We supply aids to people who have lost the fingers and thumb of the left hand but kept the wrist and part of the palm. We need a body-powered prosthetic left hand for them, for light daily tasks.

1. Volume: 30 hands a year, each made to order.
2. Reference wearer: the palm remnant is 56 mm wide at the wrist, 32 to 40 mm thick as it swells, and ends 50 mm beyond the wrist joint. The forearm is 56 mm wide just behind the wrist, and its girth varies by 20 mm.
3. The wearer can raise the wrist by 30°, bend it down by 50°, and give 3 N m in doing so. Nothing may be worn above the elbow.
4. The hand must be fully open with the wrist 20° up, and closed to an empty fist by 40° down.
5. A digit that meets an object early must not keep the others from closing.
6. It must hold 0.5 kg and open for objects 50 mm thick.
7. A straight finger must stand a brief backward push of 20 N on its tip. The wrist must stand a sideways knock of 50 N.
8. Mass: 250 g at most. Length from middle fingertip to rear edge, wrist straight: 350 mm at most, so that the elbow stays free.
9. The wearer must be able to reset each digit's closing point with the other hand, without tools.
10. Nothing hard may stand out toward the skin at the wrist.
11. Use is indoors and outdoors, at 0 to 40 °C, with splashes.
12. Worn finger joints must be renewable at the bench, and hand and forearm parts must come apart for refitting.
13. The maker is a small workshop with desktop filament printers and hand tools. It has no moulds, and one person assembles each hand.

The designer's answer:

**What the wrist has to deliver**

The wrist is the only strong joint left below the elbow, so it drives the hand. Between 15° up and 35° down, inside the limits of 20° and 40°, it turns by 50°, or 0.87 rad.

A finger that bends 80° at its knuckle and 90° at its middle joint takes up 1.40 × 8.6 mm + 1.57 × 5.2 mm = 20 mm of line. The lines must therefore cross the wrist at least 23 mm above its pivots, on average over both ends. I run them 32.6 mm above the pivots on the forearm and 15 to 28 mm above them on the palm.

At a cautious lever of 27 mm, 3 N m gives 110 N, or 22 N on each of five lines. The same 110 N pushes the palm back toward the forearm, so the wrist connection must bear compression.

**Layout choices**

| Choice | Taken | Rejected, and why |
|---|---|---|
| Wrist connection | A rigid bar on each side, pivoted at both ends | One pivot a side: 10 mm off the wearer's axis, it drags the shell 2 × 10 × sin 40° = 13 mm over the skin in 80°. Fabric straps cannot push back 55 N a side |
| Opening the digits | One elastic cord over both joints | A torsion spring in each joint: ten springs instead of five cords, in tongues 6.4 mm wide |
| Setting the lines | Turning pegs | Sliders on M3 screws: 10 mm of line takes 20 turns with a tool |
| Peg heads | On alternate sides, pegs 12.5 mm apart | All on one side, with the same 25 mm between heads: 50 mm longer, 358 mm overall |

A palm shell holds the remnant. A gauntlet 90 mm long lies on the forearm and carries the pegs. Overall length is 185 + 51.5 + 71 = 308 mm.

**Five digits that close past each other**

Each digit has a proximal segment and a tip. The knuckles lie on an arch and the fingers fan out. The index and middle fingers are rolled apart so that the thumb closes between them, giving a pinch between three pads. With the hand open, about 59 mm lies between the thumb's pad and the index finger above it.

Each digit has its own line. If the index stops after taking up 10 mm of line, its line must stretch by 21.9 − 10 = 11.9 mm by the time the others close. At 3.1 N/mm that is 37 N, which the wrist can give. At 50° down a stopped finger's line nears 60 N, so I size the pegs for 65 N. A balancing lever would share the pull better, but adds moving parts in the wrist gap.

**Keeping a straight finger off its pins**

A 20 N push on the middle fingertip acts 81.5 mm ahead of the knuckle. A ledge in the finger's fork bears under the palm's lug 8.3 mm ahead of the pin, and two spurs bear on shelves 5.7 mm behind it. The ledge takes 20 × 87.2 / 14 = 125 N and the spurs 105 N. The pin is loose in the lug, so the stops take the load.

The middle joint has room only for a hood that butts against a shoulder about 7 mm above the pin. The pin takes 20 × 37 / 7 = 106 N. In double shear on 1.75 mm filament that is 106 / (2 × 2.4) = 22 MPa. This pin limits the finger. Damp PA6 yields near 25 MPa in shear, and bending across the 0.35 mm of side play comes on top: it must be worked out before release, and the pin thickened if it fails. The short thumb has the ledge only, so its knuckle pin is loaded too.

**Wrist bars that tilt and come apart**

Each bar is 64 × 14 mm, with 6 mm studs 51.5 mm apart in 6.6 mm holes. A 9 mm washer and a thread-forming screw hold each stud from inside. The 0.85 mm of float at collar and washer allows 10° of tilt, which needs 4.5 × tan 10° = 0.79 mm. On the gauntlet the screw heads lie about 1 mm below the inner face.

A 50 N knock puts 25 N across each bar: 25 × 51.5 / 2 = 644 N mm, or 17 MPa where the bar is 4.0 mm thick. The lines' push adds about 9 MPa. I estimate 200 N on the worst screw, still to be tested.

**Pegs that hold 65 N and turn by hand**

The line pulls at a radius of 3.2 mm, so the peg must hold 0.21 N m. A plain taper pushed home with 25 N would hold about 0.07 N m at a friction of 0.3, and the line's side pull adds only about 0.05 N m. Eight teeth in the near rail do the locking, and each step is between 2 and 3 mm of line. An O-ring in the far rail closes into a waist and keeps the peg home. The wearer draws the peg out by 5 mm, turns it and pushes it back.

At mid-span the peg sees 65 × 32 / 4 = 520 N mm, or 30 MPa at 5.6 mm diameter. It is therefore printed lying, with its layers along the shaft. PLA bears about 50 MPa that way; the notch of the line hole, 8 mm from mid-span, and repeated pulls are still to be worked out.

**Materials and processes at 30 hands a year**

There are 14 printed shapes, which suits filament printing without moulds.

| Pieces | Material | Process and what it asks |
|---|---|---|
| Palm | PLA | Printed on its wrist end; line channels rise at 36° or more and need no support beyond their mouths |
| Gauntlet | PLA | Printed on its flat front face; peg bores and line holes drilled |
| 2 wrist bars | PLA | Printed solid on edge, layers along bar and studs; pilot holes drilled |
| 5 pegs | PLA | Printed solid, lying; line hole drilled |
| 5 proximal segments | PLA | Printed on end; pin bores and line channel drilled |
| 5 tips | PLA | Printed on their sides; pin bore drilled |
| 10 pins | PA6 filament, 1.75 mm | Cut, then headed hot at both ends in the joint |
| Gripping faces of digits and palm | Air-drying synthetic rubber coating, free of latex | Brushed onto sanded PLA before assembly, in thin coats to 0.3 mm; joints, stops and cord openings stay bare. About 80 cm² adds 3 g |
| Bought | Nylon line 0.6 mm, elastic 1.2 mm, NBR rings 4 × 2, stainless M3 washers and 3 × 8 screws, 40 mm cotton wraps, hook and loop tape | Cut, tied, screwed or sewn |

**The way of the cords**

The lines run through 2.2 mm channels in the palm, leave it on horns below the knuckles, and end on a bar in each tip. A finger's line turns by about 60° in the palm, so at a friction of 0.3 about 16 of 22 N arrive. The thumb's line turns further and keeps about 11 N.

The doubled elastics pull with about 1.2 N when open. At a lever of 8 mm that is 10 N mm, against 0.09 N × 40 mm = 4 N mm of finger weight. Their knots are sunk in pockets inside the palm.

**Assembly and service**

1. Pin each tip to its proximal segment.
2. Pin the digits to the palm: ring, middle, index, little finger, thumb. The iron then reaches the inner pins while their outer neighbours are off.
3. Tie the elastics.
4. Fold the O-rings into the gauntlet, fit the bars, and screw on the washers from inside.
5. Push in the pegs and tie the lines.
6. Thread the wraps.

A worn pin is snipped at one head and pushed out. For a ring or middle knuckle, a neighbour comes off first.

**Check against the brief**

| Target | Verdict |
|---|---|
| Fit | Met: 62 mm inside at the wrist for 56 mm, and 56 mm from the pivots to the knuckle bar for a 50 mm remnant; girth sets over more than 20 mm on the palm and about 30 mm on the forearm |
| Open at 20° up, fist by 40° down | Worked out at 15° up and 35° down; to be tested |
| A stopped digit lets the others close | By line stretch, 37 N; to be tested |
| 0.5 kg | A finger presses with (16 − 5) × 10 / 39 = 2.8 N; four fingers on two faces at 0.3 hold 6.7 N against 4.9 N, and only at the full 3 N m. A hot mug could slip from wet PLA, so the gripping faces of digits and palm carry 0.3 mm of rubber. Bare digits pass each other by at least 1.3 mm, coated ones by 1.3 − 2 × 0.3 = 0.7 mm. To hold twice the load when wet, the rubber needs a friction of 2 × 4.9 / (4 × 2 × 2.8) = 0.44, which it must show on a wet glazed mug before release; to be tested |
| 50 mm object | Met: about 59 mm |
| 20 N push | 22 of about 25 MPa in a damp tip pin, before bending; not shown yet, and to be tested |
| 50 N knock | About 26 of 50 MPa in the bars; screws to be tested |
| 250 g | Estimated at 193 g, with 3 g of rubber coating; to be weighed |
| 350 mm | Met: 308 mm, and nothing is worn above the elbow |
| Setting without tools | Met; the feel of the 25 N hold is to be tested |
| Skin side | Screw heads sunk at mid-float; at the end of their 0.85 mm float they come about level with the inner faces, which leaves no room for print error: lower heads or deeper seats must be drawn; to be tested |
| 0 to 40 °C, splashes | Met by the stainless screws; not shown for the PLA, which softens near 60 °C and in the sun gets hotter than the air, nor for damp pins: both must be load-tested at 40 °C in full sun; the cotton wraps must dry after a wetting, and a hot parked car would soften the PLA |
| Renewal and refitting | Met: pins snipped out, lines untied and bars unscrewed |

These weak spots stay open until the buyer has answered on them:
- There is no grip lock, so the wearer must keep the wrist bent, with about 2.4 of the 3 N m for 0.5 kg at a friction of 0.3. If that tires too much, the lines need a lock.
- With the wrist straight, the fingers are already partly closed.
- Only the wearer's wrist limits the bend.
- The tip pins make this a hand for light tasks, not for leaning on.

design.py (build123d, millimetres) builds the pieces and their assembly, and ends with product, the parts list, where each made piece names the folder of its shop programs. Its other words: bodies: what moves as one, the first standing still; joins: how the copies of a body hold; joints: a tree, each at 0 in the pose drawn; after: joints that move first; holds_by: the pair that keeps a setting, or hand, or load; stops: copies that meet at the end of a range; loops: pins that close a linkage; couples: gears, screws, belts and cables; cables: drawn only; order: each copy with the way it comes from, and how far; show: about six seconds of the product at work; stands: false if it is held, hung or bolted down; mounted: what a wall, door or bench holds; comes_out: pulls right out; in_place: wound, tied or threaded where it sits; yearly: how many are made in a year; spec: the ratings, loads, sizes and flows of such a product; tools: tool points with their payload. Part 1 of 2:

FILE: design.py
"""Wrist-driven, printed partial-hand prosthesis (left hand).

Hand frame: X to the fingertips, Y to the little finger, Z out of the back of the hand, origin between the palm's wrist sockets.
Digit frames: X along the segment, Z out of its back, origin on its pin; it closes about +Y.
"""
import functools
import math
from bisect import bisect
from collections import namedtuple

from build123d import *


# ---------------------------------------------------------------- digits
Digit = namedtuple("Digit", "at yaw pitch roll length back tip droop")
# knuckle pin; fan, rise and roll; pin to pin; height of the back over the pin; length of the tip and its droop
# The pins of the index and the middle finger are rolled apart, and the thumb closes between these two. Whichever digit leads, it passes
# its neighbours by 1.3 or more, or by 0.7 with rubber on both, and runs on to its stops; a thing that is picked up lies between the three pads
DIGITS = {
    "Index": Digit((91, -21.5, 22.5), -1, -8, -12.5, 39, 9.5, 47, 10),
    "Middle": Digit((96, 3, 28.5), 5, 2, 5.5, 44.5, 10, 46, 13),
    "Ring": Digit((89.5, 23, 15), 10, 4, 3.5, 39.5, 10, 42, 10),
    "Little": Digit((84.5, 44, 8), 16, -3, -1.5, 37, 9.5, 36, 14),
    "Thumb": Digit((54.5, -15.7, -37.5), -0.5, -19, 171, 30, 10.5, 30, 0),
}
FINGER_NAMES = ("Index", "Middle", "Ring", "Little")
KNUCKLE_FLEX, TIP_FLEX, THUMB_BASE_FLEX, THUMB_TIP_FLEX = 80, 90, 50, 70
ROOT_HALF, CHEEK_R, THUMB_CHEEK_R = 8.8, 4.2, 6.8  # the fork round the knuckle pin
EAR_HALF, EAR_R, EAR_UNDER, EAR_FORK = 7.4, 4.2, 4.6, 9.6  # the fork that carries the tip
STOP_LEVER = 7.5  # from the knuckle pin to the end of the flat under the cheeks, which is the closing stop
RELIEF = 1.3  # cheeks are rounded by so much more than they stand off their pins, and so touch only at the stops
SHOULDER = 5.5  # extension stop, behind the tip's pin
TONGUE_HALF, SIDE_PLAY, STOP_GAP, TIP_STOP_GAP = 3.2, 0.35, 0.05, 0.2
SEAT_PLAY = {"Index": (4.8, 3.6), "Middle": (3.4, 3.4), "Ring": (2.8, 3), "Little": (3.2, 3.2), "Thumb": (4, 4)}  # beside the cheeks, toward -Y and +Y
FORK_GAP, WEB_R, WEB_Z = 3, 2.6, 4.8  # before the lug's nose; the blend from the lug into the palm's ridge
# A straight finger is stopped on both sides of its pin: a ledge in its fork bears up under the lug's nose, 8.3 before the pin, and a spur behind each cheek
# bears down on a shelf in the palm, 5.7 behind it. A push of 20 N on the middle fingertip is a couple of 125 N and 105 N on these, 9 MPa on the spurs' faces
# and 11 in their roots. The pin is loose in the lug, so both stops come to bear. The short thumb has the ledge only, and 95 N on its pin
LEDGE, NOSE_UNDER = [(4.5, -4.4), (6.6, -1.4)], [(5.9, -1.4), (3.9, -4)]
SPUR_REACH, SPUR_Z, SPUR_HALF, SPUR_NOSE, SPUR_ROOT = 7, -0.5, 6.2, 1.8, 4.6  # behind the pin; its underside; its outer face; its height at both ends
CHEEK_BACK_R, CHEEK_GAP = 6.5, 0.25  # a finger's cheeks are rounded behind, and stand clear of the palm
# Each pin is a plain length of filament, with a button melted onto both ends. It is renewed by snipping one button off and pushing it out.
PIN_D, PIN_HEAD_D, PIN_HEAD_H, PIN_HEAD_R, PIN_SINK = 1.75, 3.8, 1, 0.6, 0.4
# The side from which each knuckle is pinned. The inner fingers are headed first, while their neighbours are off; the inner buttons
# of the index and the little finger lie lower than their neighbours' cheeks, and the iron comes to them from the palm's side.
PIN_FROM, PIN_TRAVEL = {"Ring": -1, "Middle": 1, "Index": -1, "Little": 1, "Thumb": 1}, 24
SNUG_BORE, FREE_BORE, LUG_BORE = 1.8, 2.0, 2.1  # drilled in cheeks and in tongues; printed, and so drawn larger, in the lugs
STRIP_HALF, STRIP_STEP, TIP_LEDGE = 4.8, 0.6, 0.45
TIP_STEP_SHARE, TIP_BACK_FULLNESS = 0.93, 3.2  # a tip's side step lies at this share of its half width
NAIL_ROOT, NAIL_LINE = (0.66, 0.79), 0.8  # the groove behind a fingernail: shares of the tip's length on the back and at the sides; width
WINDOW_L, WINDOW_W, WINDOW_DEPTH, WINDOW_AT, THUMB_WINDOW_X = 8, 4.4, 6, 0.35, 11  # a finger's window lies at this share of its tip's length
BRIDGE, BRIDGE_D = (0.8, -3), 2  # x and depth in the window
HOOD_CORD_Z, LUG_CORD = 6.3, 2  # the elastic's height at the tip's pin; the floor of its groove in the lug lies so far under the digit's back
THUMB_LUG_CORD = 0.7  # the thumb's elastic rides over the crest of its lug, in a shallow groove, and stands proud of it
TIE_BAR, TIE_GROOVE = (4.5, -4.4), 2  # the tendon's anchor in the tip's heel
# The tendon spans each knuckle in the open, from a horn under the palm to a hole in the belly.
TENDON_MOUTH = {"Index": (-5.8, -7.6), "Middle": (-5.8, -8.2), "Ring": (-5.8, -8.2), "Little": (-5.5, -7.2), "Thumb": (-12, -6)}  # x and z from the knuckle pin
BELLY, BELLY_ENTRY, BELLY_EXIT = 9, (13.5, -5.8), (6.5, -0.8)  # depth under the pins; the channel's ends, before the knuckle pin and behind the tip's
LUG_UNDER, TENDON_GROOVE, GROOVE_Z, HORN_D, THUMB_HORN_D = 4, 2.8, -4.5, (5, 6.8), (5, 5.4)
STOP_BLOCK, STOP_BLOCK_HALF = [(-13.5, 1), (-6, -7.8), (2, -7.8), (2, 1)], 7.8  # behind a finger's lug, it carries the shelves and the closing stop
CLEAR = 12  # a cut that goes so far from the pin clears any digit
TENDON_D, ELASTIC_D, CHANNEL_D, CORD_WAY = 0.6, 1.2, 2.2, (3.2, 2)

# rows of a fingertip 46 long: x, half width, underside, back, height of the side step
TIP_ROWS = [(-7.6, 6, -3, 6.2, 2), (-5, 7.4, -5, 8.4, 3.6), (-1, 8, -7.2, 8.8, 4), (4, 8, -8, 8.2, 3.4), (7.5, 7.6, -6.6, 8.2, 3.6), (11.5, 6.8, -2.8, 9, 4.6),
            (16, 6.4, -2, 9.6, 5.4), (22, 6.3, -3.2, 8, 4.6), (28, 6.6, -5.4, 5.8, 2.6), (33, 7.1, -6.8, 5, 0), (40, 7, -6.6, 4.4, -0.6), (44, 5.6, -4.6, 3.8, -0.4), (46, 2.8, -1.8, 2.6, 0.2)]
THUMB_TIP_ROWS = [(-6.5, 6.4, -4.6, 8.2, 4), (-1, 7.4, -6.6, 8.2, 4), (6, 7.5, -8.2, 7, 3), (13, 7.3, -8.4, 5, 1.4), (20, 7.5, -7, 5, 1.6),
                  (25.5, 6.8, -3.8, 6, 2.6), (28.8, 4.8, -0.4, 6.2, 3.4), (30, 2.2, 2.4, 5.4, 4.2)]

# ---------------------------------------------------------------- palm
# The shell is wrapped round a core line along X. Clock angle 0 is the back of the hand, and negative angles are the thumb's side.
PALM_CORE_Z = -10
PALM_STATIONS = (-14, 0, 16, 32, 48, 62, 76, 96)
PALM_RADII = {  # clock angle: outer radius at each station
    -174: (14.5, 19, 25.5, 32, 36.5, 38, 38, 38),
    -160: (17.5, 22.5, 29, 37, 43, 47, 47, 47),
    -146: (20.5, 25.5, 33, 41, 44, 42.5, 42.5, 42.5),
    -130: (24.5, 29.5, 38, 43.5, 42, 37, 37, 37),
    -112: (30.5, 35.5, 41.5, 43.5, 40, 35, 33, 33),
    -94: (35, 39, 41.5, 40.5, 36, 32, 31, 30),
    -77: (38, 41.5, 41.5, 39.5, 37, 34, 32, 30.5),
    -62: (39, 41.5, 42, 41, 39.5, 38, 35.5, 34),
    -48: (38.5, 40.5, 42, 42.5, 42.5, 42.5, 42.5, 43.5),
    -36: (37.5, 40, 42, 43, 43.5, 44.5, 47, 48.5),
    -25: (37, 39.5, 42, 43, 43.5, 45, 46.5, 46),
    -14: (37, 40, 42.5, 43.5, 44, 44.5, 43, 41.5),
    -5: (37, 40.3, 43.2, 44.2, 45.2, 46.3, 46.5, 46.5),
    3: (37, 40.5, 43.5, 44.5, 46, 48, 49.5, 49),
    19: (35.5, 39, 41.5, 42.5, 43.5, 44, 42.5, 40.5),
    33: (35.5, 38, 40.5, 41, 41.5, 42.5, 42.5, 41.5),
    47: (36.5, 38.5, 40.5, 41.5, 42.5, 43.5, 43.5, 40.5),
    58: (38, 40, 41.5, 43, 44.5, 48, 52, 51.5),
    68: (39, 41.5, 43, 44.5, 46, 50, 55, 56),
    78: (39, 41.3, 43.5, 45.5, 47.5, 50, 52.5, 54),
    89: (37.5, 39.5, 42.5, 45.5, 47.5, 48.5, 48, 48.5),
    100: (36.5, 38.5, 41.5, 44.5, 46, 46, 45, 44.5),
}
PALM_REAR = {-174: -2, -160: -8, -140: -11, -110: -11.5, -80: -11.5, -60: -11, -40: -10.5, -22: -3.5, -5: 1.5, 6: 2.5, 18: 0.5, 35: -6.5, 55: -12.5, 78: -12.5, 100: -9}
PALM_FRONT = {-174: 47, -166: 56, -156: 56, -142: 51, -130: 44, -112: 40, -95: 40.5, -80: 43, -66: 52, -57: 64, -52: 78, -47: 88, -39: 91, -30: 95, -23: 95,
              -14: 86, -4: 96, 2: 98, 8: 97, 18: 85, 29: 92, 38: 91, 47: 85, 54: 87, 62: 86, 71: 82, 78: 79, 84: 70, 91: 61, 100: 54}
PALM_HEEL = -10.4  # flat on which it is printed
PALM_WALL, RIM_R = 5.6, 2.8
OPENING_BEVEL, BEVEL_W = {-150: 0, -146: 0, -128: 4.5, -104: 4, -80: 1.5, -62: 0, -58: 0}, 7  # along the opening between thumb and index finger
KNUCKLE_BAR = {-62: 0, -48: 4, -36: 8.5, -25: 9.5, -14: 7.5, 3: 12, 19: 8.5, 33: 14.5, 47: 12, 58: 11, 68: 12, 78: 6, 91: 0}  # added inside, under the knuckles
THUMB_PAD = {-174: 4, -162: 12, -146: 13, -130: 8, -110: 3, -84: 0}  # added inside, behind the thumb
SOCKET_PAD = 3.6  # added inside, just round the wrist sockets, to sink the screws
# openings: (x, clock angle) of each end, width
VENTS = [((20, -10), (38, -10), 6), ((44, -10), (61, -10), 5.5), ((17.5, 36), (33.5, 38), 5), ((39, 40), (52, 42), 4.5), ((18, 14), (46, 17), 4)]
VENT_FULLNESS = 2.6
STRAP_BARS = [((10.5, -42), (53.5, -42)), ((12, 71), (55, 73))]  # a strap slot runs on each side of these
STRAP_SLOT_W, STRAP_SLOT_PITCH, EDGE_FLARE = 5.5, 11.5, 0.9
# An elastic's knot, from its knuckle. It is sunk in a pocket on the inside, clear of the skin
KNOTS = {"Index": (-18, 7.5, -1.6), "Middle": (-18, 7.5, -2), "Ring": (-16, -7, 3), "Little": (-15, -6.5, 3.5), "Thumb": (-17, -5.5, 5.2)}
KNOT_D, POCKET_D, MOUTH_D = 4.6, 5.4, 3.4  # the last is the eased rear mouth of a tendon channel
# Tendon channels from the rear edge on: x, clock angle, and depth where that isn't the wall's middle. From the last place each runs straight to its horn.
# All rise at 36 degrees or more from the printer's bed, and so print without support
CHANNELS = {
    "Index": [(-9, -24), (8, -22.5), (30, -22), (48, -22), (62, -23, 4)],
    "Middle": [(-3, 1), (12, 1.5), (30, 2), (46, 2.5), (60, 3, 3.6)],
    "Ring": [(-6, 23), (10, 23.5), (30, 25.5), (46, 28), (58, 30.5, 3.6)],
    "Little": [(-13, 42), (4, 46), (24, 50), (43, 53), (57, 56, 3.2)],
    "Thumb": [(-13, -29.5), (-2, -48.5), (8, -66), (18, -83.5, 3.2), (25.5, -97, 5.6)],
}
# A low mound on the thumb wall covers the thumb's channel, outside the wrap that holds the stump: x, y, z, half length, half width, lean.
# Its end stands a little into the opening, so that the channel rises steeply enough to print
THUMB_MOUND = [(16, -38.5, -4, 4, 1.5, 90), (23, -36.3, -12, 7.5, 3.2, 90), (31, -31.5, -22, 8.5, 5.6, 100), (38, -25, -29, 7.5, 6.5, 110), (44, -18, -33.8, 4, 4, 100)]

# ---------------------------------------------------------------- wrist
SOCKET_Y, LINK_PITCH = 37, 51.5  # middle of the land in which a stud turns; stud to stud
STUDS_X = (0, -LINK_PITCH)
STUD_D, STUD_PLAY, LAND, LAND_FLARE, LEAD_IN = 6, 0.3, 2.6, 0.2, 0.3  # the hole flares both ways, so that a link can also tilt 10 degrees
STUD_FLOAT, COLLAR_D, COLLAR_FOOT_D, WASHER_ROOM_D = 0.85, 8.6, 12, 10.8
WASHER_D, WASHER_HOLE, WASHER_T = 9, 3.2, 0.8  # ISO 7093 M3
# A knock of 100 N across the wrist pries a screw with 400 N, half of what its thread holds, and bends stud and bar with 35 MPa along their layers.
SCREW_D, SCREW_L, SCREW_PITCH, SCREW_HEAD, SCREW_RECESS = 3, 8, 1.34, (5.6, 2.1), (2.4, 1.2)  # it forms its own thread, and so doesn't work loose
PILOT_D, PILOT_L, DRILL_POINT = 2.5, 7.8, 118
SEAT_D, SEAT_Y, BOSS_D, BOSS_FOOT = 16, SOCKET_Y + LAND / 2, 14.8, 31  # round each socket: a sunk seat on the palm, a boss on the gauntlet
LINK_W, LINK_T, LINK_CROWN, LINK_INNER, LINK_ENDS = 14, 4.8, 1.2, 3.7, (5, 7.5)
LINK_RISE, LINK_SWAY, WRIST_RAISED = {-1: 2, 1: -10}, 7, 32

# ---------------------------------------------------------------- gauntlet; origin between its sockets
GAUNTLET_STATIONS = (-72, -62, -50, -30, -10, 8, 22)
GAUNTLET_SIDE = {  # clock angle: outer radius at each station
    0: (33, 39, 42.5, 42.5, 42.5, 42.5, 39.5),
    24: (34, 41.5, 46.2, 46.5, 46.5, 46, 41),
    30: (34.3, 41.6, 46.4, 46.8, 46.8, 46.2, 40.6),
    41: (35, 39.5, 42, 42.5, 42.5, 42, 39),
    59: (36, 38, 38.5, 38.5, 38.5, 38.5, 37),
    80: (35.5, 36.5, 36.5, 36.5, 36.5, 36.5, 36),
    101: (36, 37, 37, 37, 37, 37, 36.5),
}
GAUNTLET_INSIDE = {0: 27.5, 24: 28.5, 41: 30.5, 59: 31.5, 80: 31, 101: 31.5}
GAUNTLET_FLARE = 1.5  # the sides open toward the elbow, as the forearm widens
GAUNTLET_REAR = {0: -71, 24: -68.5, 59: -62.5, 101: -60}
GAUNTLET_FRONT, GAUNTLET_FACE = {0: 21, 41: 20, 70: 18, 101: 17}, 19
RAIL_IN, RAIL_OUT, FLOOR_Z, TROUGH_FRONT = 15, 20.5, 30.5, 10.5
FLOOR_SLIT_Y, FLOOR_SLIT_W, FLOOR_SLIT_X = 7.5, 3, (-47, 6)
SCOOP_X, SCOOP_Z, SCOOP_FALL, RAIL_ROUND = (-59, 13), 28.5, 18, 1.4
ARM_SLOT_X, ARM_SLOT_ANGLES, ARM_SLOT_W = (-52.5, -7.5), (62, 83), 6
ARM_SLOT_MID = sum(ARM_SLOT_X) / 2
LINE_PITCH, LINE_Z = 5.5, 32.6  # the tendons' holes in the front wall
BAY_X, BAY_HALF, BAY_FLOOR = 15, 16, (30.4, 29)  # they come out in a bay, whose floor falls to the front
PEG_COUNT, PEG_PITCH, PEG_FIRST, PEG_Z = 5, 12.5, 2, 36.3
PEG_LENGTH, PEG_HEAD, PEG_D, PEG_TIP_D = 65, (12, 6.8, 9), 6.2, 4.1
PEG_SHOULDER, PEG_LINE_HOLE, PEG_LINE_AT = 24, 1, 16  # from under the head to midway between the rails; the line hole lies nearer the head, where the peg bends less
# A peg is drawn out by 5, turned, and pushed home. Eight teeth lock it in the near rail, every 2.3 mm of line, and their ends stop on the floor of their socket.
# In the far rail an O-ring closes into its waist and holds it home. The ring is squeezed 15% there and 30% on the bead behind it, which takes about 25 N to pass,
# and it rubs all the way out. With 0.2 of print error on the loose side it is still squeezed 5% and 20%
PEG_TEETH, TOOTH_H, TEETH_L, TEETH_PLAY, PEG_DRAWN = 8, 0.8, 4.2, 0.25, 5
PEG_SHANK_D, PEG_JOURNAL_D, PEG_WAIST_D, WAIST_L, WAIST_FLANK = 6, 4.9, 4.3, 1, 0.8
NEAR_BORE, FAR_BORE, FAR_LAND = 6.3, 5.2, 1.8  # drilled; the land before the ring's groove carries the peg
RING_BORE, RING_CORD, RING_GROOVE_D, RING_GROOVE_W = 4, 2, 7.7, 2.6
PEG_TURNS = (45, 0, 45, -45, -45)  # as tuned
LINE_TURNS, LINE_TAIL = 2, 3  # of a tendon round its peg; the end that stands out of its knot

# ---------------------------------------------------------------- wraps
WRAP_T, TAPE_T, TAPE_GRAMS = 1.2, 1, 0.0003  # the last to the square millimetre
# the turns round a strap bar: x, half width, height outside and depth inside the bar's middle
PALM_ROLLS = [  # on the thumb's side, on the little finger's side
    [(-21.5, 5, 3.6, 3.6), (-19, 7.6, 4.8, 4.2), (-12, 8.4, 5.8, 4.4), (-7, 8.1, 4.3, 4.4), (-2, 8.4, 5.4, 4.4), (8, 8.4, 5, 4.4), (18, 8.3, 4.7, 4.4), (21, 7, 4, 4)],
    [(-21.5, 5, 4, 3.6), (-19, 7.6, 5.4, 4.2), (-12, 8.4, 5.4, 4.4), (-2, 8.4, 4.8, 4.4), (8, 8.4, 4.2, 4.4), (18, 8.3, 3.9, 4.4), (21, 7, 3.9, 4)],
]
ARM_ROLL = [(-22, 8.2, 4, 4.2), (-19, 9, 4.8, 4.4), (-6, 9.2, 5.2, 4.4), (4, 9.2, 4.6, 4.4), (19, 9, 5, 4.4), (22, 8.2, 4.2, 4.2)]
GATHER_PITCH, GATHER_DEPTH = 5.5, 0.3
# The span under a stump 36 thick, and under the forearm: its corners (y, z, radius) from the little finger's side on, x from and to, the width of its tapes
Span = namedtuple("Span", "corners x0 x1 tape")
PALM_SPAN = Span([(35.5, 5), (35.5, -8, 12), (-26.5, -8, 20), (-26.5, 15)], 12.5, 40.5, 25)
ARM_SPAN = Span([(30, -3), (30, -34, 29.5), (-30, -34, 29.5), (-30, -3)], -49, -11, 38)
LOOP_MARGIN, HOOK_L, TAIL_START, TAIL_TAB = 5, 25, 6, 8  # bare cloth at the bars; the hook; the tail leaves its roll; beyond the hook, to pull it by
ARM_RIM_ANGLE, ARM_BAR_W, ARM_RIM_W, ARM_RIM_SLIM = 94, 7.4, 9.2, 1.6  # the bar between the gauntlet's slots, and the rim under them
CLOTH_ROOM = 0.8
LIFT = 68.1


# ================================================================ curves and lofts
def curve(table):
    """A smooth function through {x: y} that never overshoots, and stays level beyond its ends."""
    xs, ys = zip(*sorted(table.items()))
    rates = [(ys[k + 1] - ys[k]) / (xs[k + 1] - xs[k]) for k in range(len(xs) - 1)]
    slopes = [rates[0], *(2 * p * q / (p + q) if p * q > 0 else 0 for p, q in zip(rates, rates[1:])), rates[-1]]

    def at(x):
        x = min(max(x, xs[0]), xs[-1])
        k = min(bisect(xs, x), len(xs) - 1) - 1
        h = xs[k + 1] - xs[k]
        t = (x - xs[k]) / h
        return (1 + 2 * t) * (1 - t) ** 2 * ys[k] + t * (1 - t) ** 2 * h * slopes[k] + t * t * (3 - 2 * t) * ys[k + 1] + t * t * (t - 1) * h * slopes[k + 1]
    return at


def batten(table):
    """The natural cubic spline through {x: y}."""
    xs, ys = zip(*sorted(table.items()))
    bend, rest = [0.0] * len(xs), [0.0] * len(xs)
    for k in range(1, len(xs) - 1):
        a, b = xs[k] - xs[k - 1], xs[k + 1] - xs[k]
        pivot = a * bend[k - 1] + 2 * (a + b)
        bend[k], rest[k] = -b / pivot, (6 * ((ys[k + 1] - ys[k]) / b - (ys[k] - ys[k - 1]) / a) - a * rest[k - 1]) / pivot
    for k in range(len(xs) - 2, -1, -1):
        bend[k] = bend[k] * bend[k + 1] + rest[k]

    def at(x):
        k = min(max(bisect(xs, x), 1), len(xs) - 1) - 1
        h = xs[k + 1] - xs[k]
        t = (x - xs[k]) / h
        return (1 - t) * ys[k] + t * ys[k + 1] + (((1 - t) ** 3 - 1 + t) * bend[k] + (t ** 3 - t) * bend[k + 1]) * h * h / 6
    return at


def ramp(x, start, end):
    """Rises smoothly from 0 at start to 1 at end."""
    t = min(max((x - start) / (end - start), 0), 1)
    return t * t * (3 - 2 * t)


def spline(points, tangents=None):
    return Edge.make_spline([Vector(p) for p in points], tangents, parameters=list(range(len(points))), scale=False)


def bulge(angle, fullness):
    """A point of the unit superellipse: fullness 2 is a circle, 4 nearly a square."""
    c, s = math.cos(angle), math.sin(angle)
    r = (abs(c) ** fullness + abs(s) ** fullness) ** (-1 / fullness)
    return r * c, r * s


class Wrapped:
    """A wall wrapped round a core line along X, with all its rims rounded."""

    def __init__(self, core_z, stations, radii, wall, rear, front, bevel=lambda angle: 0):
        self.core_z, self.stations, self.wall, self.rear, self.front, self.bevel = core_z, stations, wall, rear, front, bevel
        self.first, self.last = min(radii), max(radii)
        self.rings = [batten({angle: row[k] for angle, row in radii.items()}) for k in range(len(stations))]

    def radius(self, x, angle):
        return batten({station: ring(angle) for station, ring in zip(self.stations, self.rings)})(x)

    def point(self, x, angle, depth=0.0):
        """The point so deep under the outer face."""
        r = self.radius(x, angle) - depth
        return Vector(x, r * math.sin(math.radians(angle)), self.core_z + r * math.cos(math.radians(angle)))

    def plane(self, start, end, depth):
        """A plane in the wall, midway between two places, with X from the one to the other and Z outward."""
        a, b = self.point(*start, depth), self.point(*end, depth)
        x, angle = (start[0] + end[0]) / 2, (start[1] + end[1]) / 2
        across = self.point(x, angle + 4, depth) - self.point(x, angle - 4, depth)
        return Plane((a + b) / 4 + self.point(x, angle, depth) / 2, x_dir=b - a, z_dir=(b - a).cross(across))

    def section(self, angle, count=26):
        rounding = lambda d, r: math.sqrt(math.tanh(2 * round(d, 6) / r))
        mm = math.radians(self.radius(0, angle))  # of wall to the degree
        x0, x1 = self.rear(angle), self.front(angle)
        r0, r1 = (RIM_R * math.hypot(1, (edge(angle + 3) - edge(angle - 3)) / (6 * mm)) for edge in (self.rear, self.front))
        side = rounding(min(angle - self.first, self.last - angle) * mm + 0.35, RIM_R)
        x0, x1 = x0 + RIM_R * (1 - side), x1 - RIM_R * (1 - side)
        xs = [x0 + (x1 - x0) * (1 - math.cos(math.pi * k / count)) / 2 for k in range(count + 1)]
        out = self.point(0, angle) - self.point(0, angle, 1)
        edges = []
        for way in (1, -1):
            points = []
            for x in xs:
                off = self.bevel(angle) * max(1 - (x1 - x) / BEVEL_W, 0)
                points.append(self.point(x, angle, off + (self.wall(x, angle) - off) / 2 * (1 - way * side * rounding(x - x0, r0) * rounding(x1 - x, r1))))
            ends = [out * way * abs((p - q).dot(out)) for p, q in (points[:2], points[-2:])]
            edges.append(spline(points, [ends[0], -ends[1]]))
        return Wire(edges)

    def solid(self, step):
        """The loft through sections about step degrees apart, closer toward its two edges."""
        edge = [0, 0.2 * step, 0.55 * step, 1.1 * step]
        a, b = self.first + 1.9 * step, self.last - 1.9 * step
        count = round((b - a) / step)
        angles = [*(self.first + e for e in edge), *(a + (b - a) * k / count for k in range(count + 1)), *(self.last - e for e in edge[::-1])]
        return Solid.make_loft([self.section(angle) for angle in angles])


def oval(length, width, z):
    """A slot's outline at height z."""
    a, r = (length - width) / 2, width / 2
    return Wire([Edge.make_line((-a, r, z), (a, r, z)), Edge.make_three_point_arc((a, r, z), (a + r, 0, z), (a, -r, z)),
                 Edge.make_line((a, -r, z), (-a, -r, z)), Edge.make_three_point_arc((-a, -r, z), (-a - r, 0, z), (-a, r, z))])


def boxy(length, width, z):
    """A strap slot's outline at height z, with small corners."""
    face = Face.make_rect(length, width, Plane.XY.offset(z))
    return face.fillet_2d(0.3 * width, face.vertices()).outer_wire()


def eye(length, width, z):
    """A vent's outline at height z: fuller than an ellipse."""
    points = [(length / 2 * c, width / 2 * s, z) for c, s in (bulge(k * math.pi / 8, VENT_FULLNESS + length / 30) for k in range(16))]
    return Wire([Edge.make_spline([Vector(p) for p in points], periodic=True, parameters=list(range(17)))])


def soft_slot(plane, length, width, wall, outline=oval, reach=1.7):
    """Cuts a slot through a wall whose middle is this plane, and flares out to both faces, so that no edge is sharp."""
    grown = 2 * EDGE_FLARE * reach ** 2
    return plane * Solid.make_loft([outline(length + grown * k * k, width + grown * k * k, k * reach * wall / 2) for k in (-1, 0, 1)])


def pipe(points, d, across=(0, 1, 0), count=20):
    """The loft through circles along a spline, which never runs the way across."""
    path = Edge.make_spline([Vector(p) for p in points])
    planes = [Plane(path @ t, x_dir=Vector(across).cross(path % t), z_dir=path % t) for t in (k / count for k in range(count + 1))]
    return Solid.make_loft([Wire.make_circle(d / 2, plane) for plane in planes])


def rod(start, end, d):
    way = Vector(end) - Vector(start)
    return Solid.make_cylinder(d / 2, way.length, Plane(start, z_dir=way))


def cross_rod(x, z, length, d):
    """A rod along Y, centred on the middle plane."""
    return rod((x, -length / 2, z), (x, length / 2, z), d)


def cord_way(start, end):
    """The flat channel for the two strands of an elastic."""
    way = Vector(end) - Vector(start)
    plane = Plane(start, x_dir=way.cross(Vector(0, 1, 0)).cross(way), z_dir=way)
    return Solid.extrude(plane * Face(oval(*CORD_WAY, 0)), way)


def slab(corners, y0, y1):
    """A side profile of (x, z) or (x, z, corner radius), from y0 to y1."""
    face = Face(Wire.make_polygon([(c[0], y0, c[1]) for c in corners]))
    for x, z, r in (c for c in corners if len(c) > 2):
        face = face.fillet_2d(r, [face.vertices().sort_by_distance((x, y0, z))[0]])
    return Solid.extrude(face, (0, y1 - y0, 0))


def turned(x, z, angle):
    """(x, z) after closing by angle about the origin."""
    c, s = math.cos(math.radians(angle)), math.sin(math.radians(angle))
    return x * c + z * s, z * c - x * s


def digit_section(x, half, low, high, step_z, strip):
    """A full, round belly up to the step; above it the flat strip of a proximal segment, or the domed back of a tip."""
    fullness, step_y = (3, min(STRIP_HALF + 0.4, 0.7 * half)) if strip else (2.6, TIP_STEP_SHARE * half)
    mid = low + (step_z - low) * (0.5 if strip else 0.62)
    rise = (1 - (step_y / half) ** fullness) ** (1 / fullness)
    top = math.atan2(rise, step_y / half)
    unit = [bulge(top - (math.pi + 2 * top) * k / 14, fullness) for k in range(15)]
    belly = [(x, half * c, mid + s * ((step_z - mid) / rise * ramp(s, -0.6, 0.4) + (mid - low) * (1 - ramp(s, -0.6, 0.4)))) for c, s in unit]
    if strip:
        corners = [belly[-1], (x, 0.4 - step_y, high), (x, step_y - 0.4, high), belly[0]]
        return Wire([spline(belly), *(Edge.make_line(p, q) for p, q in zip(corners, corners[1:]))])
    back = [(x, (step_y - TIP_LEDGE) * c, step_z + (high - step_z) * s) for c, s in (bulge(math.pi * (1 - k / 8), TIP_BACK_FULLNESS) for k in range(9))]
    return Wire([spline(belly), Edge.make_line(belly[-1], back[0]), spline(back), Edge.make_line(back[-1], belly[0])])


def digit_body(rows, strip, count=26):
    """The loft through rows (x, half width, underside, back, step), at even steps along its skin."""
    run = [0]
    for a, b in zip(rows, rows[1:]):
        run.append(run[-1] + math.hypot(b[0] - a[0], max(abs(q - p) for p, q in zip(a[1:], b[1:]))))
    columns = [curve(dict(zip(run, column))) for column in zip(*rows)]
    return Solid.make_loft([digit_section(*(c(run[-1] * k / count) for c in columns), strip) for k in range(count + 1)])


# ================================================================ digits
def knuckle(name):
    d = DIGITS[name]
    return Pos(d.at) * Rot(Z=d.yaw) * Rot(Y=-d.pitch) * Rot(X=d.roll)


def middle_joint(name):
    return knuckle(name) * Pos(X=DIGITS[name].length)


def flex(name):
    """How far the knuckle and the tip's joint close."""
    return (THUMB_BASE_FLEX, THUMB_TIP_FLEX) if name == "Thumb" else (KNUCKLE_FLEX, TIP_FLEX)


def cheek_r(name):
    return THUMB_CHEEK_R if name == "Thumb" else CHEEK_R


def lug_r(name):
    return DIGITS[name].back + (2 if name == "Thumb" else -0.4)


def cord_floor(name):
    """Height over the pin of the floor of the elastic's groove in the lug."""
    return lug_r(name) - THUMB_LUG_CORD if name == "Thumb" else DIGITS[name].back - LUG_CORD


def fork_depth(name):
    return DIGITS[name].back + FORK_GAP


def proximal_rows(name):
    d = DIGITS[name]
    n, w, h, r = d.length, ROOT_HALF, d.back, cheek_r(name)
    if name == "Thumb":
        rows = [(-r - 0.5, w - 2, -6, h - 3), (-r + 2, w - 0.6, -7.6, h - 1), (0, w, -8, h), (6, w, -8.4, h), (12, w, -BELLY, h), (17, w - 0.4, -7.4, h - 0.4)]
    else:
        rows = [(-r - 0.5, w - 1.6, -4.6, h - 3.2), (-r + 1.2, w - 0.6, -5.4, h - 1.9), (0.5, w, -5.8, h - 1.2), (9, w, -7.4, h), (0.42 * n, w, -BELLY, h), (0.62 * n, w - 0.7, -7.4, h - 0.4)]
    rows += [(n - 9, EAR_HALF + 0.3, -5.3, 8.9), (n, EAR_HALF, -6, 8.3), (n + 5, EAR_HALF - 1, -6, 7.5)]
    return [(*row, row[3] - STRIP_STEP) for row in rows]


def proximal_side(name):
    """The side profile that trims the loft: cheeks round the knuckle pin, the shoulder, and the ears round the tip's pin."""
    d = DIGITS[name]
    n, r = d.length, cheek_r(name)
    if name == "Thumb":
        root = [(12, 16), (6, d.back - 1.2), (-r, d.back - 1.2, r), (-r, -r, r + RELIEF), (5, -r), (12, -12), (16, -12)]
    else:
        root = [(12, 16), (6, d.back + 1), (CHEEK_GAP - r, d.back + 1, CHEEK_BACK_R), (CHEEK_GAP - r, -r, r + RELIEF), (STOP_LEVER, -r),
                (STOP_LEVER + 4.2, -r - 3.6), (STOP_LEVER + 6, -13), (n - 18, -13)]
    return [*root, (n - 9, -EAR_UNDER, 3), (n + EAR_R, -EAR_UNDER, EAR_R + 0.9), (n + EAR_R, EAR_R - 0.6, 3.4), (n - SHOULDER, EAR_R + 1.4), (n - SHOULDER, 16)]


def web(name, play):
    """The blend from a finger's lug back into the palm, seen from above."""
    x, y, r = play - cheek_r(name) - STOP_GAP, TONGUE_HALF + play, WEB_R - play
    with BuildSketch() as plan:
        Polygon((x - 3, y + 9), (x - 3, -y - 9), (x, -y - 9), (x, -y), (6, -y), (6, y), (x, y), (x, y + 9), align=None)
        fillet([v for v in plan.vertices() if abs(v.X - x) < 0.01 and abs(abs(v.Y) - y) < 0.01], r)
    return plan.sketch


def tendon_in_proximal(name):
    """Where the tendon enters and leaves the belly."""
    entry, leave = Vector(BELLY_ENTRY[0], 0, BELLY_ENTRY[1]), Vector(DIGITS[name].length - BELLY_EXIT[0], 0, BELLY_EXIT[1])
    return entry - (leave - entry).normalized(), leave


def tendon_groove(start, end):
    """Open below, so that the tendon can stand off as the knuckle closes."""
    return slab([(start, GROOVE_Z), (end, GROOVE_Z), (end, -CLEAR), (start, -CLEAR)], -TENDON_GROOVE / 2, TENDON_GROOVE / 2)


def elastic_in_proximal(name):
    d = DIGITS[name]
    return (fork_depth(name) - 1, 0, d.back - 2.4), (d.length - SHOULDER + 1, 0, HOOD_CORD_Z)


def spur(side):
    """Behind a finger's cheek, beside the lug."""
    outline = [(-2, SPUR_Z), (-SPUR_REACH, SPUR_Z), (0.3 - SPUR_REACH, SPUR_Z + SPUR_NOSE), (-CHEEK_R, SPUR_Z + SPUR_ROOT), (-2, SPUR_Z + SPUR_ROOT)]
    return slab(outline, side * (TONGUE_HALF + SIDE_PLAY), side * SPUR_HALF)


def spur_room():
    """The spurs swing up in it as the finger closes. Its floor is their shelf."""
    with BuildPart() as room:
        Cylinder(SPUR_REACH + SIDE_PLAY, 2 * (SPUR_HALF + SIDE_PLAY), rotation=(90, 0, 0))
        split(bisect_by=Plane.XY.offset(SPUR_Z - STOP_GAP))
    return room.part


def spot_face(x, half, side):
    """A flat seat for a pin's head."""
    return rod((x, side * (half - PIN_SINK), 0), (x, side * (half + 2), 0), PIN_HEAD_D + 0.4)


@functools.cache
def make_proximal(name):
    d = DIGITS[name]
    n, r, slot = d.length, cheek_r(name), TONGUE_HALF + SIDE_PLAY
    (heel_x, heel_z), (ledge_x, ledge_z) = LEDGE
    with BuildPart() as lug_room:
        with BuildSketch(Plane.XY.offset(-15)) as fork:
            Polygon((-r - 1, slot + WEB_R - 0.2), (-r - 1, 0.2 - slot - WEB_R), (-r + WEB_R - 0.6, -slot), (fork_depth(name), -slot), (fork_depth(name), slot), (-r + WEB_R - 0.6, slot), align=None)
            fillet(fork.vertices().group_by(Axis.X)[-1], 2.4)
            fillet(fork.vertices().group_by(Axis.X)[1], 3)
        extrude(amount=30)
        ledge = [(heel_x, -16), (heel_x, heel_z), (ledge_x, ledge_z - STOP_GAP), (20, ledge_z - STOP_GAP), (20, -16)]
        add(slab(ledge, -CLEAR, CLEAR), mode=Mode.SUBTRACT)
    with BuildPart() as proximal:
        add(digit_body(proximal_rows(name), strip=True))
        add(slab(proximal_side(name), -CLEAR, CLEAR), mode=Mode.INTERSECT)
        add(lug_room.part, mode=Mode.SUBTRACT)
        if name in FINGER_NAMES:
            add([spur(side) for side in (1, -1)])
        add(tendon_groove(0, BELLY_ENTRY[0]), mode=Mode.SUBTRACT)
        tongue_room = [(n - SHOULDER, 2.4), (n - EAR_FORK, -2), (n - EAR_FORK, -CLEAR), (n + 8, -CLEAR), (n + 8, CLEAR), (n - SHOULDER + 0.01, CLEAR)]
        add(slab(tongue_room, -slot, slot), mode=Mode.SUBTRACT)
        # the elastic runs under the back, the tendon through the belly
        add(cord_way(*elastic_in_proximal(name)), mode=Mode.SUBTRACT)
        add(rod(*tendon_in_proximal(name), CHANNEL_D), mode=Mode.SUBTRACT)
        add([cross_rod(x, 0, 2 * CLEAR, SNUG_BORE) for x in (0, n)], mode=Mode.SUBTRACT)
        add([spot_face(x, half, side) for x, half in ((0, ROOT_HALF), (n, EAR_HALF)) for side in (1, -1)], mode=Mode.SUBTRACT)
    return proximal.part


def tip_rows(name):
    if name == "Thumb":
        return THUMB_TIP_ROWS
    stretch = (DIGITS[name].tip - 4) / (TIP_ROWS[-1][0] - 4)
    slim = lambda x: 1 - (1 - stretch) / 2 * ramp(x, 4, 26)  # a shorter tip is slimmer too, but not round its joint
    return [(x, *rest) if x <= 4 else (4 + (x - 4) * stretch, *(v * slim(x) for v in rest)) for x, *rest in TIP_ROWS]


def nail_root(name):
    """From one side step over the back to the other, running out at both ends."""
    rows, (crown, side) = tip_rows(name), NAIL_ROOT
    half, _, high, step = (curve({row[0]: row[k] for row in rows}) for k in range(1, 5))
    points = []
    for k in range(1, 12):
        c, s = bulge(math.pi * k / 12, TIP_BACK_FULLNESS)
        x = DIGITS[name].tip * (side + (crown - side) * math.sin(math.pi * k / 12))
        run_out = 0.7 * NAIL_LINE if k in (1, 11) else 0
        points.append((x, (TIP_STEP_SHARE * half(x) - TIP_LEDGE + run_out) * c, step(x) + (high(x) - step(x)) * s))
    return pipe(points, NAIL_LINE, across=(1, 0, 0))


def elastic_in_tip(name):
    return (-SHOULDER - 1, 0, HOOD_CORD_Z), (window(name) * Pos(-2, 0, BRIDGE[1])).position


def window(name):
    """The frame of the elastic's window, on the back of the tip."""
    d = DIGITS[name]
    x = THUMB_WINDOW_X if name == "Thumb" else WINDOW_AT * d.tip
    return Rot(Y=d.droop) * Pos(x, 0, curve({row[0]: row[3] for row in tip_rows(name)})(x))


@functools.cache
def make_tip(name):
    d, closed = DIGITS[name], flex(name)[1]
    gap = EAR_UNDER + TIP_STOP_GAP
    with BuildPart() as tip:
        add(Rot(Y=d.droop) * digit_body(tip_rows(name), strip=False))
        if name in FINGER_NAMES:
            add(Rot(Y=d.droop) * nail_root(name), mode=Mode.SUBTRACT)
        # the hood ends at the shoulder; under it the tongue slopes down to its heel
        add(slab([(TIP_STOP_GAP - SHOULDER, 14), (TIP_STOP_GAP - SHOULDER, 2.6), (-4.4, -2, 4), (2.5, -9.6), (2.5, -16), (-16, -16), (-16, 14)], -CLEAR, CLEAR), mode=Mode.SUBTRACT)
        for side in (1, -1):  # room for the ears, which ends in the closing stop
            ears = [(-12, EAR_R + 3), (gap + 0.05, EAR_R - 0.2, 3.4), (gap + 0.05, -0.6), *(turned(x, z, -closed) for x, z in ((-1.2, -gap), (-5.2, -gap), (-16, -gap - 7))), (-12, -20)]
            add(slab(ears, side * TONGUE_HALF, side * CLEAR), mode=Mode.SUBTRACT)
        add(cross_rod(0, 0, 2 * CLEAR, FREE_BORE), mode=Mode.SUBTRACT)
        # the elastic's window, with the bridge that it is looped round
        at = window(name)
        add(at * Solid.extrude(Face(oval(WINDOW_L, WINDOW_W, -WINDOW_DEPTH)), (0, 0, WINDOW_DEPTH + 4)), mode=Mode.SUBTRACT)
        add(cord_way(*elastic_in_tip(name)), mode=Mode.SUBTRACT)
        add(at * cross_rod(*BRIDGE, WINDOW_W + 1, BRIDGE_D))
        # the tendon's groove in the heel, with its tie bar
        x, z = TIE_BAR
        add(slab([(-8, -2.6), (x + 2.4, z + 2.5, 2), (x + 2.4, -14), (-8, -14)], -TIE_GROOVE / 2, TIE_GROOVE / 2), mode=Mode.SUBTRACT)
        add(cross_rod(x, z, 2 * TIE_GROOVE, BRIDGE_D))
    return tip.part


def make_pin(half):
    """Filament along Z, with a low button melted onto each end."""
    grip = half - PIN_SINK
    with BuildPart() as pin:
        Cylinder(PIN_D / 2, 2 * grip)
        with BuildSketch(Plane.XY.offset(grip)):
            Circle(PIN_HEAD_D / 2)
        extrude(amount=PIN_HEAD_H)
        fillet(pin.faces().sort_by(Axis.Z)[-1].edges(), PIN_HEAD_R)
        mirror(about=Plane.XY)
    return pin.part


def make_knuckle_pin():
    return make_pin(ROOT_HALF)


def make_tip_pin():
    return make_pin(EAR_HALF)


# ================================================================ palm
def palm_wall(x, angle, bar=curve(KNUCKLE_BAR), pad=curve(THUMB_PAD)):
    sockets = ramp(abs(abs(angle) - 79), 20, 6) * ramp(abs(x), 13, 6)
    return PALM_WALL + bar(angle) * ramp(x, 56, 82) + pad(angle) * ramp(x, 20, 48) + SOCKET_PAD * sockets


PALM = Wrapped(PALM_CORE_Z, PALM_STATIONS, PALM_RADII, palm_wall, curve(PALM_REAR), curve(PALM_FRONT), curve(OPENING_BEVEL))


def clock(point):
    return math.degrees(math.atan2(point.Y, point.Z - PALM_CORE_Z))


def in_wall(x, angle, depth=PALM_WALL / 2):
    return PALM.point(x, angle, depth)


def last_leg(name, share):
    """A point of the straight from a channel's last place in the wall to its mouth under the knuckle."""
    start, (x, z) = in_wall(*CHANNELS[name][-1]), TENDON_MOUTH[name]
    return start + ((knuckle(name) * Pos(x, 0, z)).position - start) * share


def tendon_in_palm(name):
    """The channel's centre line, to a little past its mouth."""
    return [*(in_wall(*place) for place in CHANNELS[name]), *(last_leg(name, share) for share in (0.55, 0.85, 1.08))]


def horn(name):
    """It holds the tendon off the knuckle pin."""
    start, end = last_leg(name, 0.1), last_leg(name, 1)
    root, mouth = THUMB_HORN_D if name == "Thumb" else HORN_D
    body = Solid.make_cone(root / 2, mouth / 2, (end - start).length, Plane(start, z_dir=end - start))
    return body.fillet(1, body.edges().filter_by(GeomType.CIRCLE))


def thumb_mound():
    sections = [Plane((x, y, z), x_dir=(0, math.cos(math.radians(lean)), math.sin(math.radians(lean))), z_dir=(1, 0, 0)) * Wire([Edge.make_ellipse(long, wide)])
                for x, y, z, long, wide, lean in THUMB_MOUND]
    return Solid.make_loft(sections)


def channel_mouth(name):
    """The share of the channel's centre line at which it meets the palm's rear edge."""
    path = Edge.make_spline(tendon_in_palm(name))
    return next(t for t in (n / 200 for n in range(200)) if (path @ t).X > PALM.rear(clock(path @ t)))


def elastic_in_palm(name, share):
    """From the groove on the lug to the knot, between the spurs and then aside to pass the tendon"""
    start, (x, aside, z) = Vector(5, 0, cord_floor(name) + 2.4), KNOTS[name]
    return start + (Vector(x, 0, z) - start) * share + Vector(0, aside, 0) * share ** 3


def elastic_way(name):
    heading = elastic_in_palm(name, 1) - elastic_in_palm(name, 0)
    planes = [Plane(elastic_in_palm(name, share), x_dir=(0, 1, 0), z_dir=(heading.X, 0, heading.Z)) for share in (0, 0.25, 0.5, 0.75, 1)]
    return Solid.make_loft([plane * oval(*CORD_WAY, 0) for plane in planes])


def knot_at(name):
    return (knuckle(name) * Pos(KNOTS[name])).position


def knot_pocket(name):
    """Open toward the shell's core line."""
    at = knot_at(name)
    inward = (Vector(at.X, 0, PALM_CORE_Z) - at).normalized()
    pocket = rod(at - inward * POCKET_D / 2, at + inward * 2 * POCKET_D, POCKET_D)
    return pocket.fillet(2, pocket.faces().filter_by(GeomType.PLANE).sort_by_distance(at)[0].edges())


def seat(name):
    """The room for a digit's root. Its lower face stops a finger when closed."""
    d, closed = DIGITS[name], flex(name)[0]
    r = cheek_r(name) + STOP_GAP
    upper = [(20, 16), (11.4, 16), (5.6, d.back - 0.8), (-r, d.back - 0.8, r - 0.2)] if name == "Thumb" else [(20, 16), (-r, 16)]
    near, far = (ROOT_HALF + play for play in SEAT_PLAY[name])
    corner = (-r, -r * math.tan(math.radians(90 - closed) / 2), r - 0.1)
    flat = 4.6 if name == "Thumb" else STOP_LEVER - 0.4
    room = slab([*upper, corner, *(turned(x, z, closed) for x, z in ((flat, -r), (flat + 5.6, -BELLY - 1), (24, -BELLY - 1))), (20, -26)], -near, far)
    return room if name == "Thumb" else room - Solid.extrude(web(name, 0).face().moved(Pos(Z=WEB_Z)), (0, 0, 12)) + spur_room()


def lug(name):
    """Round-nosed, so that the elastic keeps its lever. Its nose is undercut for the ledge in the fork."""
    top, nose, under = lug_r(name), DIGITS[name].back, NOSE_UNDER[0][1]
    outline = [(-12, -3), (-12, top - 5), (-2, top, 10), (nose, top, nose - 2.5), (nose, under), *NOSE_UNDER, (-6, -LUG_UNDER)]
    body = slab(outline, 0.02 - TONGUE_HALF, TONGUE_HALF - 0.02)
    return body.fillet(0.6, [e for e in body.edges() if abs(e.center().Y) > 1 and e.center().X > -8 and e.center().Z > under + 0.1])


def cord_groove(name):
    """The elastic's groove round the lug's nose."""
    floor, half, crest = cord_floor(name), CORD_WAY[0] / 2 + 0.1, DIGITS[name].back - THUMB_LUG_CORD
    start, nose, r = (-2.5, crest, crest - 2.5) if name == "Thumb" else (0, floor, floor - 0.2)
    return slab([(start, floor), (nose, floor, r), (nose, -3), (14, -3), (14, 16), (start + 4, 16)], -half, half)

def thumb_heel():
    """Its front face lies where the ledge's end comes to when the thumb is closed."""
    x, z = LEDGE[0][0] - TIP_STOP_GAP, LEDGE[0][1]
    upper, lower = turned(x, z + 2, THUMB_BASE_FLEX), turned(x, z - 2.2, THUMB_BASE_FLEX)
    return slab([(-7, -3), (-4, lower[1]), lower, upper, (upper[0], -3)], 0.1 - TONGUE_HALF, TONGUE_HALF - 0.1)


def socket(side):
    """The hole for a link's stud: a flat seat outside, a short land, and room for washer and screw inside, clear of the skin."""
    r, face = STUD_D / 2 + STUD_PLAY, LAND / 2
    with BuildPart() as room:
        with BuildSketch():
            Polygon((0, -12), (WASHER_ROOM_D / 2, -12), (WASHER_ROOM_D / 2, -face), (r + LAND_FLARE, -face), (r, -face / 3), (r, face / 3), (r + LAND_FLARE, face),
                    (SEAT_D / 2 - 0.5, face), (SEAT_D / 2 + 2, face + 6), (0, face + 6), align=None)
        revolve(axis=Axis.Y)
    return Pos(Y=side * SOCKET_Y) * Rot(X=90 - 90 * side) * room.part


def strap_bar(k):
    return PALM.plane(*STRAP_BARS[k], PALM_WALL / 2)


@functools.cache
def make_palm():
    with BuildPart() as palm:
        add(PALM.solid(3.5))
        split(bisect_by=Plane.YZ.offset(PALM_HEEL))
        for start, end, width in VENTS:
            add(soft_slot(PALM.plane(start, end, PALM_WALL / 2), end[0] - start[0], width, PALM_WALL, eye), mode=Mode.SUBTRACT)
        for start, end in STRAP_BARS:
            for side in (1, -1):
                turn = side * math.degrees(STRAP_SLOT_PITCH / 2 / (PALM.radius(30, start[1]) - PALM_WALL / 2))
                plane = PALM.plane((start[0], start[1] + turn), (end[0], end[1] + turn), PALM_WALL / 2)
                add(soft_slot(plane, end[0] - start[0], STRAP_SLOT_W, PALM_WALL), mode=Mode.SUBTRACT)
        block = slab(STOP_BLOCK, -STOP_BLOCK_HALF, STOP_BLOCK_HALF)
        block = block.fillet(1.5, block.edges())
        for name in DIGITS:  # what carries each knuckle
            at = knuckle(name)
            add(at * block if name in FINGER_NAMES else thumb_mound())
            add(horn(name))
            add(at * seat(name), mode=Mode.SUBTRACT)
            add(at * lug(name))
        add(knuckle("Thumb") * thumb_heel())
        for name in DIGITS:  # the ways of its cords and its pin
            at = knuckle(name)
            add(at * tendon_groove(max(TENDON_MOUTH[name][0], -THUMB_CHEEK_R - 1), CLEAR), mode=Mode.SUBTRACT)
            add(pipe(tendon_in_palm(name), CHANNEL_D), mode=Mode.SUBTRACT)
            with Locations(Edge.make_spline(tendon_in_palm(name)) @ channel_mouth(name)):
                Sphere(MOUTH_D / 2, rotation=(0, 90, 0), mode=Mode.SUBTRACT)
            add(at * cord_groove(name), mode=Mode.SUBTRACT)
            add(at * elastic_way(name), mode=Mode.SUBTRACT)
            add(knot_pocket(name), mode=Mode.SUBTRACT)
            add(at * cross_rod(0, 0, 3 * TONGUE_HALF, LUG_BORE), mode=Mode.SUBTRACT)
        for side in (1, -1):
            add(socket(side), mode=Mode.SUBTRACT)
    return palm.part


# ================================================================ wrist links
STUD_END = LAND / 2 + STUD_FLOAT  # from the middle of the land to the collar, and to the washer


def stud():
    """Along Y, on a conical collar."""
    r = STUD_D / 2
    with BuildPart() as pin:
        with BuildSketch():
            Polygon((0, -STUD_END), (r - LEAD_IN, -STUD_END), (r, LEAD_IN - STUD_END), (r, STUD_END - 0.3), (r + 0.3, STUD_END), (COLLAR_D / 2, STUD_END),
                    (COLLAR_FOOT_D / 2, LINK_INNER), (COLLAR_FOOT_D / 2, LINK_INNER + 1), (0, LINK_INNER + 1), align=None)
        revolve(axis=Axis.Y)
    return pin.part


def pilot():
    """The screw's hole in a stud, with the drill's point."""
    r, floor = PILOT_D / 2, PILOT_L - STUD_END
    with BuildPart() as hole:
        with BuildSketch():
            Polygon((0, -STUD_END), (r, -STUD_END), (r, floor), (0, floor + r / math.tan(math.radians(DRILL_POINT / 2))), align=None)
        revolve(axis=Axis.Y)
    return hole.part


def make_washer():
    with BuildPart() as washer:
        with BuildSketch():
            Circle(WASHER_D / 2)
            Circle(WASHER_HOLE / 2, mode=Mode.SUBTRACT)
        extrude(amount=WASHER_T)
    return washer.part


def make_screw():
    (head_d, head_h), (recess_af, recess_depth) = SCREW_HEAD, SCREW_RECESS
    with BuildPart() as screw:
        with BuildSketch():
            Circle(head_d / 2)
        extrude(amount=head_h)
        fillet(screw.faces().sort_by(Axis.Z)[-1].edges(), head_h / 2)
        with BuildSketch(Plane.XY.offset(head_h)):
            RegularPolygon(recess_af / 2, 6, major_radius=False)
        extrude(amount=-recess_depth, mode=Mode.SUBTRACT)
        with BuildSketch():
            Circle(SCREW_D / 2)
        extrude(amount=-SCREW_L)
        chamfer(screw.faces().sort_by(Axis.Z)[0].edges(), LEAD_IN)
    return screw.part


def stud_end(side, x):
    """Z points into the shell."""
    return WRIST[side] * Pos(x, -STUD_END, 0) * Rot(X=90)


@functools.cache
def make_link():
    """Origin in the palm's socket, X forward, Y outward."""
    front, rear = LINK_ENDS[0], -LINK_PITCH - LINK_ENDS[1]
    pin, hole = stud(), pilot()
    with BuildPart() as link:
        with BuildSketch(Plane.XZ.offset(-LINK_INNER)):
            with Locations(((front + rear) / 2, 0)):
                SlotOverall(front - rear, LINK_W)
        extrude(amount=-LINK_T)
        with BuildSketch(Plane.XY):  # the outer face is crowned
            with BuildLine():
                low = LINK_INNER + LINK_T - LINK_CROWN
                ThreePointArc((front + 1, low), ((front + rear) / 2, low + LINK_CROWN - 0.05), (rear - 1, low))
                Polyline((front + 1, low), (front + 1, 15), (rear - 1, 15), (rear - 1, low))
            make_face()
        extrude(amount=LINK_W, both=True, mode=Mode.SUBTRACT)
        chamfer(link.faces().sort_by(Axis.Y)[-1].edges(), 0.9)
        chamfer(link.faces().sort_by(Axis.Y)[0].edges(), 0.5)
        for x in STUDS_X:
            add(Pos(X=x) * pin)
            add(Pos(X=x) * hole, mode=Mode.SUBTRACT)
    return link.part


def wrist_pose():
    """The places of the two links and of the gauntlet. The second link's sway follows from the sockets' span."""
    def rear(side, sway):
        rise, sway = math.radians(LINK_RISE[side]), math.radians(sway)
        return Vector(0, side * SOCKET_Y, 0) + Vector(-math.cos(rise) * math.cos(sway), math.cos(rise) * math.sin(sway), math.sin(rise)) * LINK_PITCH
    sway = LINK_SWAY
    for _ in range(20):
        sway += 2 * SOCKET_Y - (rear(1, sway) - rear(-1, LINK_SWAY)).length
    ends = {-1: rear(-1, LINK_SWAY), 1: rear(1, sway)}
    across = (ends[1] - ends[-1]).normalized()
    ahead = (Vector(1, 0, 0) - across * across.X).normalized()
    places = {0: Plane((ends[1] + ends[-1]) / 2, x_dir=ahead, z_dir=ahead.cross(across)).location * Rot(Y=WRIST_RAISED)}
    for side in (1, -1):
        front = Vector(0, side * SOCKET_Y, 0)
        places[side] = Plane(front, x_dir=front - ends[side], z_dir=(front - ends[side]).cross((across + Vector(0, 1, 0)) * side)).location
    return places


WRIST = wrist_pose()


# ================================================================ gauntlet and pegs
def both_sides(table):
    return {side * angle: value for angle, value in table.items() for side in (1, -1)}


def gauntlet_wall(x, angle, inside=batten(both_sides(GAUNTLET_INSIDE))):
    return GAUNTLET.radius(x, angle) - inside(angle) - GAUNTLET_FLARE * ramp(abs(angle), 24, 70) * ramp(x, 10, -62)


GAUNTLET = Wrapped(0, GAUNTLET_STATIONS, both_sides(GAUNTLET_SIDE), gauntlet_wall, batten(both_sides(GAUNTLET_REAR)), batten(both_sides(GAUNTLET_FRONT)))


def peg_place(k):
    """Peg k, counted from the front: origin under its head, Z along its shaft. The heads alternate, the first on the thumb's side."""
    side = 1 if k % 2 else -1
    return Pos(PEG_FIRST - k * PEG_PITCH, side * PEG_SHOULDER, PEG_Z) * Rot(Y=PEG_TURNS[k]) * Rot(X=90 * side)


TEETH_AT, FAR_RAIL = PEG_SHOULDER - RAIL_OUT, (PEG_SHOULDER + RAIL_IN, PEG_SHOULDER + RAIL_OUT)
TEETH_END, RING_AT = TEETH_AT + TEETH_L, FAR_RAIL[0] + FAR_LAND + RING_GROOVE_W / 2
PEG_SHAFT = [(0, PEG_D), (TEETH_END, PEG_D), (TEETH_END, PEG_SHANK_D), (PEG_SHOULDER, PEG_SHANK_D - 0.4), (FAR_RAIL[0] - 1, PEG_JOURNAL_D),  # z under the head, diameter
             (RING_AT - WAIST_L / 2 - WAIST_FLANK, PEG_JOURNAL_D), (RING_AT - WAIST_L / 2, PEG_WAIST_D), (RING_AT + WAIST_L / 2, PEG_WAIST_D),
             (RING_AT + WAIST_L / 2 + WAIST_FLANK, PEG_JOURNAL_D), (FAR_RAIL[1] + 1, PEG_JOURNAL_D), (PEG_LENGTH - PEG_HEAD[2], PEG_TIP_D)]


def peg_d(z):
    (z0, d0), (z1, d1) = next((a, b) for a, b in zip(PEG_SHAFT, PEG_SHAFT[1:]) if z <= b[0])
    return d0 + (d1 - d0) * (z - z0) / (z1 - z0)


def teeth(play, start, length):
    """The ring of teeth on a peg, or with play its socket in the rail."""
    pitch, root = 360 / PEG_TEETH, PEG_D / 2 + play
    flanks = ((-0.08, root + 0.02), (0.08, root + 0.02), (0.4, root + TOOTH_H), (0.6, root + TOOTH_H))  # share of the pitch, radius
    corners = [Vector(r, 0, start).rotate(Axis.Z, (k + share) * pitch) for k in range(PEG_TEETH) for share, r in flanks]
    return Solid.extrude(Face(Wire.make_polygon(corners)), (0, 0, length))


def line_y(k):
    return (k - (PEG_COUNT - 1) / 2) * LINE_PITCH


def bay():
    """It leaves the front wall as a bowed bar between the rails."""
    with BuildPart() as room:
        with BuildSketch(Plane.XY.offset(BAY_FLOOR[1] - 2)):
            with Locations((GAUNTLET_FACE + 1, 0)):
                Rectangle(2 * (GAUNTLET_FACE + 1 - BAY_X), 2 * BAY_HALF)
            fillet(vertices(), GAUNTLET_FACE + 0.8 - BAY_X)
        extrude(amount=20)
        fall = (BAY_FLOOR[0] - BAY_FLOOR[1]) / (GAUNTLET_FACE - BAY_X)
        split(bisect_by=Plane((BAY_X, 0, BAY_FLOOR[0]), z_dir=(fall, 0, 1)))
    return room.part
